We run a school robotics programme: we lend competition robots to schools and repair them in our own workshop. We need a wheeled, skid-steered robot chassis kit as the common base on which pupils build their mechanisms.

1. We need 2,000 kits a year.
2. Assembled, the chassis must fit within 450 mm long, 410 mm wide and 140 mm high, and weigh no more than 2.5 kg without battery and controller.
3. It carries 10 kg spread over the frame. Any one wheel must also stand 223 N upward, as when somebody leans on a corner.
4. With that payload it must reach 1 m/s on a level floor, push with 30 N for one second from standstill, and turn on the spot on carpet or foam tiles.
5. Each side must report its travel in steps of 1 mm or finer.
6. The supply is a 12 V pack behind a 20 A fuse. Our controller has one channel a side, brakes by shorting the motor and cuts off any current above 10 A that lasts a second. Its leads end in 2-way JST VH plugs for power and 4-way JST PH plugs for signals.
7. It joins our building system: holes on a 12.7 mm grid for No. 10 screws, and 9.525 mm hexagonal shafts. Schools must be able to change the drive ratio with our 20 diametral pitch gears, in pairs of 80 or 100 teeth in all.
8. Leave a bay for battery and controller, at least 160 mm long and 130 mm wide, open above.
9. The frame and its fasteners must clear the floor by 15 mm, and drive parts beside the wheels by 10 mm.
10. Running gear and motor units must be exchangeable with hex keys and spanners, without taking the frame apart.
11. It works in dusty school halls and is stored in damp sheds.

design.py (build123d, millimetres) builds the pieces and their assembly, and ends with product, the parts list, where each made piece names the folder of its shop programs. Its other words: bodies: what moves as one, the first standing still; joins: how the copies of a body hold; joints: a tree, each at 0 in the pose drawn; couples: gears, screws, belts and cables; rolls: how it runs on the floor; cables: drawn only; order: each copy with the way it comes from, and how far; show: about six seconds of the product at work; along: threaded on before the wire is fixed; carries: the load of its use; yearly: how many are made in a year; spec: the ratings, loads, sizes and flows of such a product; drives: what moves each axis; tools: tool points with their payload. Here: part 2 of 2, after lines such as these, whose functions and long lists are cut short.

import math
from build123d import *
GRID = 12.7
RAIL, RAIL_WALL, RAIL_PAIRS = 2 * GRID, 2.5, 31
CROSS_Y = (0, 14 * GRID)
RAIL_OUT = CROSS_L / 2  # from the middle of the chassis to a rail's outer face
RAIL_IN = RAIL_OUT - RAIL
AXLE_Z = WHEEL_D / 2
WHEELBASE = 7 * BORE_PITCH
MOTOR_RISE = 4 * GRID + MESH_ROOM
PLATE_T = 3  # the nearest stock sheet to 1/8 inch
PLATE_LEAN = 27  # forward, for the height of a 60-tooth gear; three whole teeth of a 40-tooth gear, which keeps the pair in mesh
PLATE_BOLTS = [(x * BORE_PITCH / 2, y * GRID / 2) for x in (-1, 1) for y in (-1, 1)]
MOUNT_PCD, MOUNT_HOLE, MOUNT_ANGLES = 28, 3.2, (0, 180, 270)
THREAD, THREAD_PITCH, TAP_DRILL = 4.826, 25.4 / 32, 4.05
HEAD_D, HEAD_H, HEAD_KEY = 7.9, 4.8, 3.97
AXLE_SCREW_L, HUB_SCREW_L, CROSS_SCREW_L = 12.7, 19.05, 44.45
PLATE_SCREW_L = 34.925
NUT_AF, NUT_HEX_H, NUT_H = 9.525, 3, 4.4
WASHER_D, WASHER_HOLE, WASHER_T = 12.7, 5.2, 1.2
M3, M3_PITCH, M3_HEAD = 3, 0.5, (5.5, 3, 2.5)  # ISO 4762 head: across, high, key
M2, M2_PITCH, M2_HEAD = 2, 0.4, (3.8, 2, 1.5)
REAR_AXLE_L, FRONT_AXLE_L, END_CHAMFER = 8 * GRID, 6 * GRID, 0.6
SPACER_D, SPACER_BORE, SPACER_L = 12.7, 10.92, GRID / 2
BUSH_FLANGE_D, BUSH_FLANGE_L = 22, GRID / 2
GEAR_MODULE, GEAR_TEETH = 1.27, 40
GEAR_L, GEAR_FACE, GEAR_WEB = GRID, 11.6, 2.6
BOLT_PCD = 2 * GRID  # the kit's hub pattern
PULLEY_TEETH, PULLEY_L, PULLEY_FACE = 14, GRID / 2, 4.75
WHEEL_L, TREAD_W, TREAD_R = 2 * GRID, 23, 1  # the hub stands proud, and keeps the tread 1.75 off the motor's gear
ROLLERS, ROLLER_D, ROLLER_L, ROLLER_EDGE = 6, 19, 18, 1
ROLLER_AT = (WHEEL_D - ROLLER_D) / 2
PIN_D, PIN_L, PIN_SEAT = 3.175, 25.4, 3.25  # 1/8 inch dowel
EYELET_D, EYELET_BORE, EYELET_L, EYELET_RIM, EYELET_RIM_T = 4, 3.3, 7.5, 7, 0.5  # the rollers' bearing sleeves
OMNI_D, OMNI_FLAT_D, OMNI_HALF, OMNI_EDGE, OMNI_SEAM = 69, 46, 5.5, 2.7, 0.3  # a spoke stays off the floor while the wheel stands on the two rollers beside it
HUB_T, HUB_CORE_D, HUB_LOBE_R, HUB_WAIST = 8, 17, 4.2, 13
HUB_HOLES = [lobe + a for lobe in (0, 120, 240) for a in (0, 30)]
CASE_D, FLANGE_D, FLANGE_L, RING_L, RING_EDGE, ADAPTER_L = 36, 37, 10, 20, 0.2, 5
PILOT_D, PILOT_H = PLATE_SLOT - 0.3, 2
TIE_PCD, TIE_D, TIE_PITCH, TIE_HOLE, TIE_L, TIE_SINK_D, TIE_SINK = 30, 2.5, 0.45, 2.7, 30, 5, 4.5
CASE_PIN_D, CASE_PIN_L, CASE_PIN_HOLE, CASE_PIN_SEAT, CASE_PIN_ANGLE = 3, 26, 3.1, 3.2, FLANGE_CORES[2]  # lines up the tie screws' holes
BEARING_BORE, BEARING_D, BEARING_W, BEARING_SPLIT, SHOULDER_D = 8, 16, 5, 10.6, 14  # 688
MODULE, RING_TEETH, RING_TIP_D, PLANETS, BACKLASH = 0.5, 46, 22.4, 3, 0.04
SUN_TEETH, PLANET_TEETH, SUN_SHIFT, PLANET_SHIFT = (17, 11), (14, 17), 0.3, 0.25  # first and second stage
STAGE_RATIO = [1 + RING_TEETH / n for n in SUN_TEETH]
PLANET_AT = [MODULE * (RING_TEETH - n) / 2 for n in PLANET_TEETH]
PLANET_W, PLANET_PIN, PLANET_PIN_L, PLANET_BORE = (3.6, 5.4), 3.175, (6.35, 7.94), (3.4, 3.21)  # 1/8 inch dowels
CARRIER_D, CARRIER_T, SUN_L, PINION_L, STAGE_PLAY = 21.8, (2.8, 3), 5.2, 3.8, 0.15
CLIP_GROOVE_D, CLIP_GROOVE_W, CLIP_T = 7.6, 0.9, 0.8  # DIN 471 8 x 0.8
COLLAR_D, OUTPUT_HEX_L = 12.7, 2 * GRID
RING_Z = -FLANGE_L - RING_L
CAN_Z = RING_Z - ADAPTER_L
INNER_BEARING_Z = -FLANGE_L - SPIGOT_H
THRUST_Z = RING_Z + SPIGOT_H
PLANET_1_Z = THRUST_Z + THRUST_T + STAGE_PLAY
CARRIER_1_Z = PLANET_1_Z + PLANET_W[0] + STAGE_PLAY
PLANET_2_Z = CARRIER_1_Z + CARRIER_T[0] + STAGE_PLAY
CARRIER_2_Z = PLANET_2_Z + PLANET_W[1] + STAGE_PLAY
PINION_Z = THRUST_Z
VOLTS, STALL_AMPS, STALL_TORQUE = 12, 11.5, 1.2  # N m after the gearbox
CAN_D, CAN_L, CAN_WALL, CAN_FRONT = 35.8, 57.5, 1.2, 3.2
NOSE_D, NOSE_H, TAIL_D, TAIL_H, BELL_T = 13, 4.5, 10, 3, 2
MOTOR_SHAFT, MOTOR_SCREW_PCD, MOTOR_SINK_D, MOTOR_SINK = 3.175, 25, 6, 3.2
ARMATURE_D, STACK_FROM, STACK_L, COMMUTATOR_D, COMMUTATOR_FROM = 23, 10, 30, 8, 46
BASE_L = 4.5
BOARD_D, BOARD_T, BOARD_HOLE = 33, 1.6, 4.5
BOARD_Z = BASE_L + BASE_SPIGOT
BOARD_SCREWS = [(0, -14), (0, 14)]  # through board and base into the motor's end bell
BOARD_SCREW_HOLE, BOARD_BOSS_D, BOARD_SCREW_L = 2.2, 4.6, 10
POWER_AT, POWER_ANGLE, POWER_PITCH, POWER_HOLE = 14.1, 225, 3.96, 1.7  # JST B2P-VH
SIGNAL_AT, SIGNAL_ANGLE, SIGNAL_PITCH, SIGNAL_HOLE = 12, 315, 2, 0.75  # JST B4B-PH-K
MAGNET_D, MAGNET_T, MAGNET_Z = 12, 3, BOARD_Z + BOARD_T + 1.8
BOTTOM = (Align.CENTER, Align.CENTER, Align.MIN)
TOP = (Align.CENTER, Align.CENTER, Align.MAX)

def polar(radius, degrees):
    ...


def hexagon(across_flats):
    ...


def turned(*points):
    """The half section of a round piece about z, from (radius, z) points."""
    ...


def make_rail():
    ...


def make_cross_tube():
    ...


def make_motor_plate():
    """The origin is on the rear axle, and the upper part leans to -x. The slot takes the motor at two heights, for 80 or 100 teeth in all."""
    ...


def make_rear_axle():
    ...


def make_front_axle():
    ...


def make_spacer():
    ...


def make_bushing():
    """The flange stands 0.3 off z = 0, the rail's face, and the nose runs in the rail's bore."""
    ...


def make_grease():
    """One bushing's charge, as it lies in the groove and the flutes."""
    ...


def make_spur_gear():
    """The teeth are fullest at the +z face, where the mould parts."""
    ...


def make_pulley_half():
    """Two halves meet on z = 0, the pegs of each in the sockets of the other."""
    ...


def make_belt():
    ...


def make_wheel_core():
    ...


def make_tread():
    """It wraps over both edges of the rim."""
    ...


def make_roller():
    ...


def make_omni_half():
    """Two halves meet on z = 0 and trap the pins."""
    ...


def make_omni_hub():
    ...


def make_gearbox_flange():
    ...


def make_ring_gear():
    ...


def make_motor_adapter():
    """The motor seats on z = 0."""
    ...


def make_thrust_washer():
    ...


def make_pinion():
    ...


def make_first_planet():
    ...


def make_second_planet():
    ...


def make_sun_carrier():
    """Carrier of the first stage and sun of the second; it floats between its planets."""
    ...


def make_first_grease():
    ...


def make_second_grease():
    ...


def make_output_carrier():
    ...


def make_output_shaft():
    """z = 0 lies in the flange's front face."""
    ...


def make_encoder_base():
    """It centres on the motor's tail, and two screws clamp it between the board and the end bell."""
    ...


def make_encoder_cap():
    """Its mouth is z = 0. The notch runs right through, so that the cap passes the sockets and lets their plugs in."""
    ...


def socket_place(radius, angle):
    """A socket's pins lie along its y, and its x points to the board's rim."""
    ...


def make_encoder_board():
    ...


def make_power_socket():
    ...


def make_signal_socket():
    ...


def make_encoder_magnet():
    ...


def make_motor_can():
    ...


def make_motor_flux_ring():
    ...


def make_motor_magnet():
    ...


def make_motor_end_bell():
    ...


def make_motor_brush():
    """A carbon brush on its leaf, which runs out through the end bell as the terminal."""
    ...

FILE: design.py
def make_motor_armature():
    front, back = PINION_Z + PINION_L - CAN_Z, -CAN_L - MAGNET_Z - MAGNET_T
    shaft, coil, stack_end = MOTOR_SHAFT / 2, ARMATURE_D / 2 - 2, -STACK_FROM - STACK_L
    with BuildPart() as armature:
        revolve(turned((0, front), (shaft, front), (shaft, -CAN_FRONT - 0.1), (3, -CAN_FRONT - 0.1), (3, 4 - STACK_FROM), (coil - 2, 4 - STACK_FROM),
                       (coil, -STACK_FROM), (coil, stack_end), (coil - 2, stack_end - 4), (COMMUTATOR_D / 2, -COMMUTATOR_FROM),
                       (COMMUTATOR_D / 2, BELL_T - CAN_L + 0.1), (shaft, BELL_T - CAN_L + 0.1), (shaft, back), (0, back)), Axis.Z)
        with BuildSketch(Plane.XY.offset(-STACK_FROM)):
            Circle(ARMATURE_D / 2)
            with PolarLocations(ARMATURE_D / 2, 5):
                Rectangle(5, 2, mode=Mode.SUBTRACT)
        extrude(amount=-STACK_L)
    return armature.part


def make_bearing_outer_ring():
    with BuildPart() as ring:
        Cylinder(BEARING_D / 2, BEARING_W, align=BOTTOM)
        chamfer(ring.edges().filter_by(GeomType.CIRCLE), 0.3)
        Hole(BEARING_SPLIT / 2 + 0.1)
    return ring.part


def make_bearing_inner_ring():
    with BuildPart() as ring:
        Cylinder(BEARING_SPLIT / 2, BEARING_W, align=BOTTOM)
        Hole(BEARING_BORE / 2)
        chamfer(ring.edges().filter_by(GeomType.CIRCLE).group_by(SortBy.RADIUS)[0], 0.2)
    return ring.part


def make_circlip():
    inner, lug, back, gap, lug_w = CLIP_GROOVE_D / 2, 3.2, 1.5, 1.8, 2.4
    across = (gap + lug_w) / 2
    with BuildPart() as clip:
        with BuildSketch():
            with Locations((0, 0.2 * back)):
                Circle(inner + 0.8 * back)
            with Locations((-across, -0.6 * inner), (across, -0.6 * inner)):
                Rectangle(lug_w, inner + lug, align=(Align.CENTER, Align.MAX))
            Circle(inner + lug, mode=Mode.INTERSECT)
            Circle(inner, mode=Mode.SUBTRACT)
            Rectangle(gap, inner + 2 * lug, align=(Align.CENTER, Align.MAX), mode=Mode.SUBTRACT)
            with Locations((-across, -5.4), (across, -5.4)):
                Circle(0.6, mode=Mode.SUBTRACT)
        extrude(amount=CLIP_T)
    return clip.part


def dowel_pin(diameter, length):
    with BuildPart() as pin:
        Cylinder(diameter / 2, length, align=BOTTOM)
        chamfer(pin.edges().filter_by(GeomType.CIRCLE), 0.2)
    return pin.part


def make_eyelet():
    with BuildPart() as eyelet:
        Cylinder(EYELET_RIM / 2, EYELET_RIM_T, align=BOTTOM)
        fillet(eyelet.edges().sort_by(Axis.Z)[-1], 0.4)
        Cylinder(EYELET_D / 2, EYELET_L, align=TOP)
        Hole(EYELET_BORE / 2)
    return eyelet.part


def socket_screw(length, diameter=THREAD, head=HEAD_D, height=HEAD_H, key=HEAD_KEY):
    r, tip, edge = diameter / 2, 0.1 * diameter, 0.1 * height
    with BuildPart() as screw:
        revolve(turned((0, -length), (r - tip, -length), (r, tip - length), (r, 0), (head / 2, 0),
                       (head / 2, height - edge), (head / 2 - edge, height), (0, height)), Axis.Z)
        with BuildSketch(Plane.XY.offset(height)):
            RegularPolygon(key / 2, 6, major_radius=False)
        extrude(amount=-0.55 * height, mode=Mode.SUBTRACT)
    return screw.part


def make_lock_nut():
    flat, corner = NUT_AF / 2, NUT_AF / math.sqrt(3)
    with BuildPart() as nut:
        extrude(hexagon(NUT_AF), amount=NUT_H)
        revolve(turned((THREAD / 2, 0), (flat, 0), (corner + 0.1, 0.5), (corner + 0.1, NUT_HEX_H - 0.5), (flat - 0.2, NUT_HEX_H),
                       (flat - 0.2, NUT_H - 0.6), (flat - 0.8, NUT_H), (THREAD / 2, NUT_H)), Axis.Z, mode=Mode.INTERSECT)
    return nut.part


def make_washer():
    with BuildPart() as washer:
        Cylinder(WASHER_D / 2, WASHER_T, align=BOTTOM)
        Hole(WASHER_HOLE / 2)
    return washer.part


# ---- Layout. The right side is at -x, and the motors are at the rear, +y.
SIDES = {"right": -1, "left": 1}
MOTOR_AT = polar(MOTOR_RISE, 90 + PLATE_LEAN)  # from the rear axle
AXES = {"motor": (WHEELBASE / 2 + MOTOR_AT[0], AXLE_Z + MOTOR_AT[1]), "rear": (WHEELBASE / 2, AXLE_Z), "front": (-WHEELBASE / 2, AXLE_Z)}
HALF_TOOTH = 180 / PULLEY_TEETH
MOTOR_TURN = 180 / GEAR_TEETH
TURN = {-1: {"motor": MOTOR_TURN, "rear": 7 * HALF_TOOTH, "front": 0}, 1: {"motor": MOTOR_TURN, "rear": 0, "front": HALF_TOOTH}}
OMNI_TURN = {-1: 60, 1: 0}
EAR_TURN = {-1: 0, 1: 180}  # both ears point forward
CARRIER_TURN = (MOTOR_TURN * STAGE_RATIO[1], MOTOR_TURN)
ROTOR_TURN = CARRIER_TURN[0] * STAGE_RATIO[0] + 180 / SUN_TEETH[0]
FLIP = Rot(0, 180, 0)

# Stations along the axles, from the middle of the chassis outward
PULLEY_X = RAIL_IN - BUSH_FLANGE_L - PULLEY_L
SPACER_X = RAIL_OUT + BUSH_FLANGE_L
GEAR_X = SPACER_X + SPACER_L
WHEEL_X = GEAR_X + GEAR_L
FRONT_X = PULLEY_X - PULLEY_L
REAR_X = FRONT_X - SPACER_L
OMNI_X = FRONT_X + FRONT_AXLE_L - OMNI_HALF
MOTOR_BACK_X = RAIL_OUT + CAN_Z - CAN_L

# What each shaft carries: (shaft, station, the way its z points)
SHAFT_ENDS = [("motor", SPACER_X + OUTPUT_HEX_L, 1), ("rear", REAR_X, -1), ("rear", REAR_X + REAR_AXLE_L, 1), ("front", FRONT_X, -1), ("front", FRONT_X + FRONT_AXLE_L, 1)]
JOURNALS = [(shaft, x, way) for shaft in ("rear", "front") for x, way in ((RAIL_IN, -1), (RAIL_OUT, 1))]
STACKS = {
    "Bushing": JOURNALS,
    "Grease": JOURNALS,
    "Pulley half": [(shaft, PULLEY_X, way) for shaft in ("rear", "front") for way in (1, -1)],
    "Spacer": [("motor", SPACER_X, 1), ("motor", WHEEL_X, 1), ("rear", REAR_X, 1), ("rear", SPACER_X, 1), ("front", SPACER_X, 1)],
    "Spur gear": [(shaft, GEAR_X + GEAR_L / 2, way) for shaft, way in (("motor", 1), ("rear", -1))],
    "Washer": SHAFT_ENDS,
    "Axle screw": [(shaft, x + way * WASHER_T, way) for shaft, x, way in SHAFT_ENDS],
}


def on_axis(s, shaft, x, turn=0.0):
    """A frame on that shaft's axis, x from the middle of the chassis, with z outboard and y up; the motor's leans with its plate."""
    lean = s * PLATE_LEAN if shaft == "motor" else 0
    return Plane((s * x, *AXES[shaft]), x_dir=(0, s, 0), z_dir=(s, 0, 0)).location * Rot(0, 0, turn + lean)


def on_shaft(s, shaft, x, way=1):
    return on_axis(s, shaft, x, TURN[s][shaft]) * (FLIP if way < 0 else Pos())


def in_gearbox(s, z=0.0, turn=0.0):
    return on_axis(s, "motor", RAIL_OUT + z, turn)


def in_encoder(s, z=0.0):
    return on_axis(s, "motor", MOTOR_BACK_X - z) * FLIP


def planet_places(s, stage, z):
    angles = [CARRIER_TURN[stage] + 360 * k / PLANETS for k in range(PLANETS)]
    return [in_gearbox(s, z, a) * Pos(PLANET_AT[stage], 0) * Rot(0, 0, -a * RING_TEETH / PLANET_TEETH[stage]) for a in angles]


def between_planets(s, stage, z):
    return [in_gearbox(s, z, CARRIER_TURN[stage] + 360 * (k + 0.5) / PLANETS) for k in range(PLANETS)]


def in_omni(s, x=OMNI_X):
    return on_shaft(s, "front", x) * Rot(0, 0, OMNI_TURN[s])


def roller_places(s):
    return [in_omni(s) * Rot(0, 0, 360 * k / ROLLERS) * Pos(ROLLER_AT, 0) * Rot(90, 0, 0) for k in range(ROLLERS)]


def cross_bolts(s, z):
    return [Pos(s * (RAIL_IN + x), y, z) for y in CROSS_Y for x in (GRID / 2, RAIL - GRID / 2)]


def both(piece, places):
    """Copies of a piece on the right side, then on the left; places(s) gives one place or several."""
    found = [places(s) for s in SIDES.values()]
    return [place * piece for side in found for place in (side if isinstance(side, list) else [side])]


def stacked(piece, name):
    return both(piece, lambda s: [on_shaft(s, *station) for station in STACKS[name]])


if __name__ == "__main__":
    rail_top = AXLE_Z + RAIL / 2
    cross_tube, lock_nut = make_cross_tube(), make_lock_nut()
    bearings = (PILOT_H - BEARING_W, INNER_BEARING_Z)
    assembly = Compound(children=[
        *both(make_rail(), lambda s: Pos(s * (RAIL_OUT - RAIL / 2), 0, AXLE_Z) * Rot(0, 0, 90)),  # Rail
        *[Pos(0, y, rail_top + GRID / 2) * cross_tube for y in CROSS_Y],  # Cross tube
        *both(socket_screw(CROSS_SCREW_L), lambda s: cross_bolts(s, rail_top + GRID)),  # Cross screw
        *both(lock_nut, lambda s: [p * FLIP for p in cross_bolts(s, rail_top - RAIL)]),  # Cross nut
        *both(make_motor_plate(), lambda s: on_axis(s, "rear", RAIL_OUT) if s > 0 else on_axis(s, "rear", RAIL_OUT + PLATE_T) * FLIP),  # Motor plate
        *both(socket_screw(PLATE_SCREW_L), lambda s: [on_axis(s, "rear", RAIL_OUT + PLATE_T) * Pos(p) for p in PLATE_BOLTS]),  # Plate screw
        *both(lock_nut, lambda s: [on_axis(s, "rear", RAIL_IN) * Pos(p) * FLIP for p in PLATE_BOLTS]),  # Plate nut
        *both(make_rear_axle(), lambda s: on_shaft(s, "rear", REAR_X)),  # Rear axle
        *both(make_front_axle(), lambda s: on_shaft(s, "front", FRONT_X)),  # Front axle
        *stacked(make_bushing(), "Bushing"),  # Bushing
        *stacked(make_grease(), "Grease"),  # Grease
        *stacked(make_pulley_half(), "Pulley half"),  # Pulley half
        *stacked(make_spacer(), "Spacer"),  # Spacer
        *stacked(make_spur_gear(), "Spur gear"),  # Spur gear
        *stacked(make_washer(), "Washer"),  # Washer
        *stacked(socket_screw(AXLE_SCREW_L), "Axle screw"),  # Axle screw
        *both(make_belt(), lambda s: Pos(0, -WHEELBASE / 2) * on_axis(s, "rear", PULLEY_X)),  # Belt
        *both(make_wheel_core(), lambda s: on_shaft(s, "rear", WHEEL_X + WHEEL_L / 2)),  # Wheel core
        *both(make_tread(), lambda s: on_shaft(s, "rear", WHEEL_X + WHEEL_L / 2)),  # Tread
        *both(make_omni_hub(), lambda s: in_omni(s, OMNI_X - OMNI_HALF - HUB_T)),  # Omni hub
        *both(make_omni_half(), lambda s: [in_omni(s) * FLIP, in_omni(s)]),  # Omni half
        *both(socket_screw(HUB_SCREW_L), lambda s: [in_omni(s, OMNI_X + OMNI_HALF) * Pos(polar(BOLT_PCD / 2, a)) for a in HUB_HOLES[1::2]]),  # Hub screw
        *both(make_roller(), roller_places),  # Roller
        *both(make_eyelet(), lambda s: [p * end * Pos(0, 0, ROLLER_L / 2) for p in roller_places(s) for end in (Pos(), FLIP)]),  # Eyelet
        *both(dowel_pin(PIN_D, PIN_L), lambda s: [p * Pos(0, 0, -PIN_L / 2) for p in roller_places(s)]),  # Roller pin
        *both(make_gearbox_flange(), lambda s: in_gearbox(s, 0, EAR_TURN[s])),  # Gearbox flange
        *both(socket_screw(8, M3, *M3_HEAD), lambda s: [in_gearbox(s, PLATE_T) * Pos(polar(MOUNT_PCD / 2, a)) for a in MOUNT_ANGLES]),  # Mount screw
        *both(make_ring_gear(), lambda s: in_gearbox(s, RING_Z, EAR_TURN[s])),  # Ring gear
        *both(make_motor_adapter(), lambda s: in_gearbox(s, CAN_Z, EAR_TURN[s])),  # Motor adapter
        *both(dowel_pin(CASE_PIN_D, CASE_PIN_L), lambda s: in_gearbox(s, CASE_PIN_SEAT - FLANGE_L - CASE_PIN_L, EAR_TURN[s] + CASE_PIN_ANGLE) * Pos(TIE_PCD / 2, 0)),  # Case pin
        *both(socket_screw(TIE_L, TIE_D, 4.5, 2.5, 2), lambda s: [in_gearbox(s, -TIE_SINK, a) * Pos(TIE_PCD / 2, 0) for a in range(45, 360, 90)]),  # Tie screw
        *both(make_output_shaft(), lambda s: in_gearbox(s, 0, MOTOR_TURN)),  # Output shaft
        *both(make_bearing_outer_ring(), lambda s: [in_gearbox(s, z) for z in bearings]),  # Bearing outer ring
        *both(make_bearing_inner_ring(), lambda s: [in_gearbox(s, z) for z in bearings]),  # Bearing inner ring
        *both(make_circlip(), lambda s: in_gearbox(s, INNER_BEARING_Z - CLIP_T)),  # Circlip
        *both(make_output_carrier(), lambda s: in_gearbox(s, CARRIER_2_Z, CARRIER_TURN[1])),  # Output carrier
        *both(dowel_pin(PLANET_PIN, PLANET_PIN_L[1]), lambda s: planet_places(s, 1, CARRIER_2_Z + CARRIER_T[1] - PLANET_PIN_L[1])),  # Second pin
        *both(make_second_planet(), lambda s: planet_places(s, 1, PLANET_2_Z)),  # Second planet
        *both(make_second_grease(), lambda s: between_planets(s, 1, CARRIER_2_Z)),  # Second grease
        *both(make_sun_carrier(), lambda s: in_gearbox(s, CARRIER_1_Z, CARRIER_TURN[0])),  # Sun carrier
        *both(dowel_pin(PLANET_PIN, PLANET_PIN_L[0]), lambda s: planet_places(s, 0, CARRIER_1_Z + CARRIER_T[0] - PLANET_PIN_L[0])),  # First pin
        *both(make_first_planet(), lambda s: planet_places(s, 0, PLANET_1_Z)),  # First planet
        *both(make_first_grease(), lambda s: between_planets(s, 0, CARRIER_1_Z)),  # First grease
        *both(make_thrust_washer(), lambda s: in_gearbox(s, THRUST_Z)),  # Thrust washer
        *both(make_pinion(), lambda s: in_gearbox(s, PINION_Z, ROTOR_TURN)),  # Pinion
        *both(socket_screw(5, M3, *M3_HEAD), lambda s: [in_gearbox(s, RING_Z - MOTOR_SINK, a) * Pos(MOTOR_SCREW_PCD / 2, 0) for a in (0, 180)]),  # Motor screw
        *both(make_motor_can(), lambda s: in_gearbox(s, CAN_Z)),  # Motor can
        *both(make_motor_flux_ring(), lambda s: in_gearbox(s, CAN_Z)),  # Motor flux ring
        *both(make_motor_magnet(), lambda s: [in_gearbox(s, CAN_Z, a) for a in (0, 180)]),  # Motor magnet
        *both(make_motor_end_bell(), lambda s: in_gearbox(s, CAN_Z)),  # Motor end bell
        *both(make_motor_brush(), lambda s: [in_gearbox(s, CAN_Z, a) for a in (0, 180)]),  # Motor brush
        *both(make_motor_armature(), lambda s: in_gearbox(s, CAN_Z, ROTOR_TURN)),  # Motor armature
        *both(make_encoder_base(), in_encoder),  # Encoder base
        *both(make_encoder_board(), lambda s: in_encoder(s, BOARD_Z)),  # Encoder board
        *both(socket_screw(BOARD_SCREW_L, M2, *M2_HEAD), lambda s: [in_encoder(s, BOARD_Z + BOARD_T) * Pos(p) for p in BOARD_SCREWS]),  # Board screw
        *both(make_power_socket(), lambda s: in_encoder(s, BOARD_Z + BOARD_T) * socket_place(POWER_AT, POWER_ANGLE)),  # Power socket
        *both(make_signal_socket(), lambda s: in_encoder(s, BOARD_Z + BOARD_T) * socket_place(SIGNAL_AT, SIGNAL_ANGLE)),  # Signal socket
        *both(make_encoder_magnet(), lambda s: in_encoder(s, MAGNET_Z)),  # Encoder magnet
        *both(make_encoder_cap(), lambda s: in_encoder(s, BASE_L)),  # Encoder cap
    ])


# ---- The product
MOTOR = f"brushed DC motor 555, {VOLTS} V, 14 W, 6600 rpm, {STALL_AMPS} A at stall, shaft at both ends"
PATCH = ", with locking patch"
ZINC = {"material": "steel", "finish": "zinc steel"}


def made(name, material, finish):
    return {name: {"folder": name.lower().replace(" ", "_"), "material": material, "finish": finish}}


def thread(male, start, end, d=THREAD, pitch=THREAD_PITCH):
    return {"male": male, "d": d, "pitch": pitch, "from": start, "to": end}


def inch_screw(size, length, lock=""):
    return {"bought": f"socket head cap screw 10-32 UNF x {size} inch{lock}", **ZINC, "threads": [thread(True, [0, 0, 0], [0, 0, -length])]}


LOCK_NUT = {"bought": "thin nylon-insert lock nut 10-32 UNF", **ZINC, "threads": [thread(False, [0, 0, 0], [0, 0, NUT_H])]}
GEAR_GREASE = {"bought": "synthetic gear grease, PAO with lithium soap, NLGI 2, for steel and nylon gears", "material": "synthetic grease", "finish": "#d8b45a plastic"}
PIECES = {
    **made("Rail", "aluminium 6061-T6", "aluminium"),
    **made("Cross tube", "aluminium 6061-T6", "aluminium"),
    **made("Motor plate", "aluminium 6061-T6", "aluminium"),
    **made("Rear axle", "aluminium 6061-T6", "aluminium"),
    **made("Front axle", "aluminium 6061-T6", "aluminium"),
    **made("Spacer", "aluminium 6061-T6", "aluminium"),
    **made("Bushing", "acetal (POM)", "black plastic"),
    **made("Spur gear", "PA6", "#707070 plastic"),
    **made("Pulley half", "PA6", "black plastic"),
    **made("Wheel core", "PC", "black plastic"),
    **made("Tread", "TPU", "#a6a6a6 plastic"),
    **made("Omni hub", "aluminium 6061-T6", "aluminium"),
    **made("Omni half", "PA6-GF30", "black plastic"),
    **made("Roller", "rubber", "black rubber"),  # SBR of 85 Shore A
    **made("Gearbox flange", "aluminium A380", "aluminium"),
    **made("Ring gear", "steel C45", "blackened steel"),
    **made("Motor adapter", "aluminium 6061-T6", "aluminium"),
    **made("Output shaft", "steel C45", "steel"),
    **made("Output carrier", "steel C45", "steel"),
    **made("Sun carrier", "sintered steel", "steel"),
    **made("Second planet", "sintered steel", "steel"),
    **made("First planet", "PA6", "white plastic"),
    **made("Pinion", "steel C45", "steel"),
    **made("Thrust washer", "stainless spring steel 301", "stainless steel"),
    **made("Encoder base", "PA6", "black plastic"),
    **made("Encoder cap", "PA6", "black plastic"),
    **made("Encoder board", "FR4", "green plastic"),
    # The through screws clamp by the tubes' side walls, with no sleeves: 1.2 N m at most, held by their lock nuts.
    "Cross screw": inch_screw("1-3/4", CROSS_SCREW_L),
    "Plate screw": inch_screw("1-3/8", PLATE_SCREW_L),
    "Hub screw": inch_screw("3/4", HUB_SCREW_L, PATCH),
    "Axle screw": inch_screw("1/2", AXLE_SCREW_L, PATCH),
    "Cross nut": LOCK_NUT,
    "Plate nut": LOCK_NUT,
    "Washer": {"bought": "flat washer No. 10", **ZINC},
    # The metric screws have a locking patch too, which their catalogue names leave out
    "Mount screw": {"bought": "ISO4762 M3x8", "finish": "zinc steel"},
    "Motor screw": {"bought": "ISO4762 M3x5"},
    "Tie screw": {"bought": "ISO4762 M2.5x30"},
    "Board screw": {"bought": "ISO4762 M2x10"},
    "Grease": {"bought": "silicone grease with PTFE, NLGI 2, for plastic bearings", "material": "silicone grease", "finish": "white plastic", "grams": 0.3},
    "First grease": {**GEAR_GREASE, "grams": 0.17},
    "Second grease": {**GEAR_GREASE, "grams": 0.21},
    "Belt": {"bought": "timing belt round-tooth 5 mm, 9 wide, endless, 605 long, 121 teeth", "material": "rubber", "finish": "black rubber", "grams": 18.5, "flexible": True},
    "Eyelet": {"bought": "brass eyelet 1/8 inch x 7.5", "material": "brass", "finish": "brass"},
    "Roller pin": {"bought": "hardened dowel pin 1/8 x 1 inch", "material": "hardened steel, 60 HRC", "finish": "ground steel"},
    "First pin": {"bought": "hardened dowel pin 1/8 x 1/4 inch", "material": "hardened steel, 60 HRC", "finish": "ground steel"},
    "Second pin": {"bought": "hardened dowel pin 1/8 x 5/16 inch", "material": "hardened steel, 60 HRC", "finish": "ground steel"},
    "Case pin": {"bought": "hardened dowel pin 3 m6 x 26, steel, ISO 8734", "material": "hardened steel, 60 HRC", "finish": "ground steel"},
    "Bearing outer ring": {"bought": "BEARING 688"},
    "Bearing inner ring": {"bought": "BEARING 688"},
    "Circlip": {"bought": "shaft circlip DIN 471 8 x 0.8, groove 7.6 x 0.9", "material": "spring steel", "finish": "blackened spring steel", "flexible": True},
    "Motor can": {"bought": MOTOR, **ZINC, "grams": 62,
                  "threads": [thread(False, [x, 0, 0], [x, 0, -CAN_FRONT], M3, M3_PITCH) for x in (-MOTOR_SCREW_PCD / 2, MOTOR_SCREW_PCD / 2)]},
    "Motor flux ring": {"bought": MOTOR, "material": "steel", "finish": "#c4c4c4 paint", "grams": 25},
    "Motor magnet": {"bought": MOTOR, "material": "ferrite", "finish": "dark grey paint", "grams": 25},
    "Motor end bell": {"bought": MOTOR, **ZINC, "grams": 12,
                       "threads": [thread(False, [*p, -CAN_L], [*p, BELL_T - CAN_L], M2, M2_PITCH) for p in BOARD_SCREWS]},
    "Motor brush": {"bought": MOTOR, "material": "brass", "finish": "brass", "grams": 1},
    "Motor armature": {"bought": MOTOR, "material": "steel and copper", "finish": "copper", "grams": 85},
    "Encoder magnet": {"bought": "encoder ring magnet 12 x 3, 14 poles, bonded ferrite", "material": "ferrite", "finish": "dark grey plastic", "grams": 1.2},
    "Power socket": {"bought": "power socket JST VH, 2 ways, 12 V, 10 A", "material": "PA6", "finish": "white plastic", "grams": 0.7},
    "Signal socket": {"bought": "signal socket JST PH, 4 ways", "material": "PA6", "finish": "white plastic", "grams": 0.2},
}


def copies(piece, s, count=1):
    """The names of a piece's copies on one side."""
    return [f"{piece}-{(s > 0) * count + k + 1}" for k in range(count)]


def one(piece, s):
    return copies(piece, s)[0]

def carried(piece, s, shaft):
    """The copies of a stacked piece on one shaft."""
    return [name for name, station in zip(copies(piece, s, len(STACKS[piece])), STACKS[piece]) if station[0] == shaft]


def point(place):
    return [round(v, 4) for v in place.position]


def direction(place, way=1):
    return [round(way * v, 6) for v in place.z_axis.direction]


def side_bodies(side, s):
    stack = {shaft: [name for piece in STACKS for name in carried(piece, s, shaft)] for shaft in AXES}
    eyelets = copies("Eyelet", s, 2 * ROLLERS)
    return {
        f"{side} rear axle": [one("Rear axle", s), one("Wheel core", s), one("Tread", s), *stack["rear"]],
        f"{side} front axle": [one("Front axle", s), one("Omni hub", s), *copies("Omni half", s, 2), *copies("Hub screw", s, 3), *copies("Roller pin", s, ROLLERS), *stack["front"]],
        f"{side} output": [one("Output shaft", s), one("Output carrier", s), one("Circlip", s), *copies("Bearing inner ring", s, 2), *copies("Second pin", s, PLANETS),
                           *copies("Second grease", s, PLANETS), *stack["motor"]],
        f"{side} sun carrier": [one("Sun carrier", s), *copies("First pin", s, PLANETS), *copies("First grease", s, PLANETS)],
        f"{side} rotor": [one("Motor armature", s), one("Pinion", s), one("Encoder magnet", s)],
        **{f"{side} {piece.lower()} {k + 1}": [name] for piece in ("First planet", "Second planet") for k, name in enumerate(copies(piece, s, PLANETS))},
        **{f"{side} roller {k + 1}": [name, *eyelets[2 * k:2 * k + 2]] for k, name in enumerate(copies("Roller", s, ROLLERS))},
    }


def side_joints(side, s):
    """Every hinge turns all round; a positive turn of an axle drives the robot forward."""
    def hinge(body, on, place, axis=(1, 0, 0)):
        return {"name": f"{side} {body}", "type": "hinge", "on": on, "moves": f"{side} {body}", "at": point(place), "axis": list(axis)}

    return [
        hinge("rear axle", "frame", on_axis(s, "rear", RAIL_OUT - RAIL / 2)),
        hinge("front axle", "frame", on_axis(s, "front", RAIL_OUT - RAIL / 2)),
        hinge("output", "frame", in_gearbox(s, -FLANGE_L / 2)),
        hinge("sun carrier", "frame", in_gearbox(s, CARRIER_1_Z)),
        hinge("rotor", "frame", in_gearbox(s, CAN_Z)),
        *[hinge(f"first planet {k + 1}", f"{side} sun carrier", p) for k, p in enumerate(planet_places(s, 0, PLANET_1_Z + PLANET_W[0] / 2))],
        *[hinge(f"second planet {k + 1}", f"{side} output", p) for k, p in enumerate(planet_places(s, 1, PLANET_2_Z + PLANET_W[1] / 2))],
        *[hinge(f"roller {k + 1}", f"{side} front axle", p, direction(p)) for k, p in enumerate(roller_places(s))],
    ]


def side_couples(side, s):
    def gears(follows, drive, ratio, *between):
        return {"follows": f"{side} {follows}", "drive": f"{side} {drive}", "ratio": ratio, "between": list(between), "planet": True}

    first, second, ring = copies("First planet", s, PLANETS), copies("Second planet", s, PLANETS), one("Ring gear", s)
    return [
        # One belt on two pulleys; it meshes with both halves of each, which their pegs keep in line
        *[{"follows": f"{side} front axle", "drive": f"{side} rear axle", "between": list(halves), "belt": one("Belt", s)}
          for halves in zip(carried("Pulley half", s, "front"), carried("Pulley half", s, "rear"))],
        {"follows": f"{side} output", "drive": f"{side} rear axle", "ratio": -1, "between": copies("Spur gear", s, 2)},
        *[gears(f"second planet {k + 1}", "output", -RING_TEETH / PLANET_TEETH[1], name, ring) for k, name in enumerate(second)],
        gears("sun carrier", "output", STAGE_RATIO[1], one("Sun carrier", s), second[0]),
        *[gears(f"first planet {k + 1}", "sun carrier", -RING_TEETH / PLANET_TEETH[0], name, ring) for k, name in enumerate(first)],
        gears("rotor", "sun carrier", STAGE_RATIO[0], one("Pinion", s), first[0]),
    ]


def side_joins(s):
    board, shaft = one("Encoder board", s), one("Output shaft", s)
    return [
        [one("Tread", s), one("Wheel core", s), "overmould"],
        *[[eyelet, copies("Roller", s, ROLLERS)[k // 2], "press"] for k, eyelet in enumerate(copies("Eyelet", s, 2 * ROLLERS))],
        *[[ring, one("Gearbox flange", s), "press"] for ring in copies("Bearing outer ring", s, 2)],
        *[[ring, shaft, "press"] for ring in copies("Bearing inner ring", s, 2)],
        [one("Output carrier", s), shaft, "press"],
        *[[pin, one("Output carrier", s), "press"] for pin in copies("Second pin", s, PLANETS)],
        *[[pin, one("Sun carrier", s), "press"] for pin in copies("First pin", s, PLANETS)],
        [one("Pinion", s), one("Motor armature", s), "press"],
        [one("Encoder magnet", s), one("Motor armature", s), "press"],
        [one("Encoder cap", s), one("Encoder base", s), "snap"],
        *[[part, board, "solder"] for part in (*copies("Motor brush", s, 2), one("Power socket", s), one("Signal socket", s))],
    ]


def put(names, way=None, travel=40):
    step = {"put": names if isinstance(names, list) else [names]}
    return {**step, "from": list(way), "travel": travel} if way else step


def side_order(side, s):
    outboard, inboard = (s, 0, 0), (-s, 0, 0)
    outer, inner = copies("Bearing outer ring", s, 2), copies("Bearing inner ring", s, 2)
    rollers, pins, eyelets = copies("Roller", s, ROLLERS), copies("Roller pin", s, ROLLERS), copies("Eyelet", s, 2 * ROLLERS)
    bushings, pulleys, spacers = [f"@{side} bushing {k + 1}" for k in range(4)], copies("Pulley half", s, 4), copies("Spacer", s, 5)
    washers, screws, halves = copies("Washer", s, 5), copies("Axle screw", s, 5), copies("Omni half", s, 2)
    motor = [one("Motor can", s), one("Motor flux ring", s), *copies("Motor magnet", s, 2), one("Motor end bell", s), *copies("Motor brush", s, 2), one("Motor armature", s)]
    groups = {
        "board": [put(one("Encoder board", s)), put([one("Power socket", s), one("Signal socket", s)], inboard)],
        "motor": [
            put(motor), put(one("Pinion", s), outboard), put(one("Motor adapter", s), outboard), put(copies("Motor screw", s, 2), outboard),
            put(one("Encoder base", s), inboard), put(f"@{side} board", inboard), put(copies("Board screw", s, 2), inboard),
            put(one("Encoder magnet", s), inboard), put(one("Encoder cap", s), inboard)],
        "sun carrier": [put(one("Sun carrier", s)), put(copies("First pin", s, PLANETS), inboard)],
        "output carrier": [put(one("Output carrier", s)), put(copies("Second pin", s, PLANETS), inboard)],
        "output shaft": [put(one("Output shaft", s)), put([outer[0], inner[0]], inboard)],
        # The shaft goes into the flange by its bearing's outer ring; the second bearing is pressed by both rings at once, with shaft and flange on the anvil.
        # The gearbox is stacked with its output shaft down, so that every loose piece lies on the one before; each sun is turned as it enters.
        # The pins get a film of gear grease before their planets go on, and each stage is charged with it before the next piece covers it.
        "gearmotor": [
            put(one("Gearbox flange", s)), put(f"@{side} output shaft", outboard), put([outer[1], inner[1]], inboard),
            put(one("Circlip", s), inboard), put(f"@{side} output carrier", inboard),
            put(one("Case pin", s), inboard), put(one("Ring gear", s), inboard), *[put(gear, inboard) for gear in copies("Second planet", s, PLANETS)],
            {"put": copies("Second grease", s, PLANETS), "in_place": "poured"},
            put(f"@{side} sun carrier", inboard), *[put(gear, inboard) for gear in copies("First planet", s, PLANETS)],
            {"put": copies("First grease", s, PLANETS), "in_place": "poured"},
            put(one("Thrust washer", s), inboard), put(f"@{side} motor", inboard), put(copies("Tie screw", s, 4), outboard)],
        **{f"bushing {k + 1}": [put(bushing), {"put": [grease], "in_place": "poured"}]
           for k, (bushing, grease) in enumerate(zip(copies("Bushing", s, 4), copies("Grease", s, 4)))},
        **{f"roller {k + 1}": [put(rollers[k]), put(eyelets[2 * k], direction(p)), put(eyelets[2 * k + 1], direction(p, -1)), put(pins[k], direction(p))]
           for k, p in enumerate(roller_places(s))},
        "traction wheel": [put(one("Wheel core", s)), {"put": [one("Tread", s)], "in_place": "poured"}],  # it is injected round the core
        "omni wheel": [
            put(one("Omni hub", s)), put(halves[0], outboard), *[put(f"@{side} roller {k + 1}", outboard) for k in range(ROLLERS)],
            put(halves[1], outboard), put(copies("Hub screw", s, 3), outboard)],
        "module": [
            put(one("Rail", s)), put(one("Motor plate", s), outboard), put(copies("Plate screw", s, 4), outboard, 50),
            *[put(nut, inboard) for nut in copies("Plate nut", s, 4)],
            put(f"@{side} gearmotor", inboard, 70), put(copies("Mount screw", s, 3), outboard),
            *[put(bushing, way) for bushing, way in zip(bushings, 2 * [inboard, outboard])], put([one("Rear axle", s), one("Front axle", s)], outboard, 110),
            put(pulleys[0::2], inboard), put(one("Belt", s), inboard), put(pulleys[1::2], inboard), put(spacers[2], inboard),
            put(washers[1::2], inboard), put(screws[1::2], inboard), put([spacers[0], *spacers[3:]], outboard, 50),
            *[put(gear, outboard, 50) for gear in copies("Spur gear", s, 2)], put(spacers[1], outboard),
            put(f"@{side} traction wheel", outboard), put(f"@{side} omni wheel", outboard),
            put(washers[0::2], outboard), put(screws[0::2], outboard)],
    }
    return [{"group": f"{side} {name}", "steps": steps} for name, steps in groups.items()]


UP, DOWN = (0, 0, 1), (0, 0, -1)
WHEEL_RATING = 223
ROLLERS_TURN = {f"{side} roller {k + 1}": 360 * s for side, s in SIDES.items() for k in range(ROLLERS)}
product = {
    "name": "Belt-driven wheeled robot chassis",
    "yearly": 2000,
    "pieces": PIECES,
    "bodies": {"frame": ["Rail-1", "Rail-2"], **{name: body for side, s in SIDES.items() for name, body in side_bodies(side, s).items()}},
    "joins": [join for s in SIDES.values() for join in side_joins(s)],
    "joints": [joint for side, s in SIDES.items() for joint in side_joints(side, s)],
    "couples": [couple for side, s in SIDES.items() for couple in side_couples(side, s)],
    "drives": [{"joint": f"{side} rear axle", "by": [one("Motor can", s), one("Motor armature", s)], "rated": 0.35, "peak": STALL_TORQUE, "speed": 2040, "brake": False}
               for side, s in SIDES.items()],
    "rolls": {"along": [0, -1, 0], "wheels": [wheel for side, s in SIDES.items() for wheel in (
        [f"{side} rear axle", one("Tread", s)], [f"{side} front axle", *copies("Roller", s, ROLLERS)])]},
    # The base carries no battery, controller or leads, so its wiring ends at the two keyed sockets in each encoder cap.
    # Motor rail: 12 V from the user's NiMH pack, through its 20 A fuse, its switch and one H-bridge a side; 2 to 4 A in use, 11.5 A at stall.
    #   The power socket is rated at 10 A for good: it passes a start or reversal, and each bridge must cut off what stays over 10 A for a second.
    #   Power socket, two 2 oz pours on the encoder board, the motor's terminals and brushes, and back. A 100 nF capacitor lies across it.
    # Sensor rail: 5 V, 10 mA a side from the controller. Signal socket: 5 V, ground, and channels A and B of the two Hall latches.
    # There is no brake, fan or stop button: the controller brakes by shorting the motor, and the pack's switch cuts both drives.
    "cables": [],
    "tools": [{"on": "Cross tube-1", "at": [0, 0, AXLE_Z + RAIL / 2 + GRID], "payload_kg": 10}],
    "carries": [{"on": ["Rail-1", "Rail-2"], "newtons": 100}],
    "order": [
        *[group for side, s in SIDES.items() for group in side_order(side, s)],
        put("@right module"), put(["Cross tube-1", "Cross tube-2"], UP, 80), put(copies("Cross screw", -1, 4), UP, 60),
        *[put(nut, DOWN, 20) for nut in copies("Cross nut", -1, 4)],
        put("@left module", DOWN, 100), put(copies("Cross screw", 1, 4), UP, 60), *[put(nut, DOWN, 20) for nut in copies("Cross nut", 1, 4)]],
    "show": [{"move": {"roll": 500}, "seconds": 2}, {"move": {"roll": -250}, "seconds": 2.5}, {"move": {"roll": 0, **ROLLERS_TURN}, "seconds": 1.5}],
    "spec": {"grams": 2050, "volts": VOLTS,  # the mass is an estimate from sizes and materials
             "loads": [{"joint": "left rear axle", "newton_metres": STALL_TORQUE},  # the right side is its mirror image
                       *[{"on": one(axle, 1), "newtons": WHEEL_RATING, "way": list(UP), "at": point(on_axis(1, shaft, x))}
                         for axle, shaft, x in (("Rear axle", "rear", WHEEL_X + WHEEL_L / 2), ("Front axle", "front", OMNI_X))]]},
}
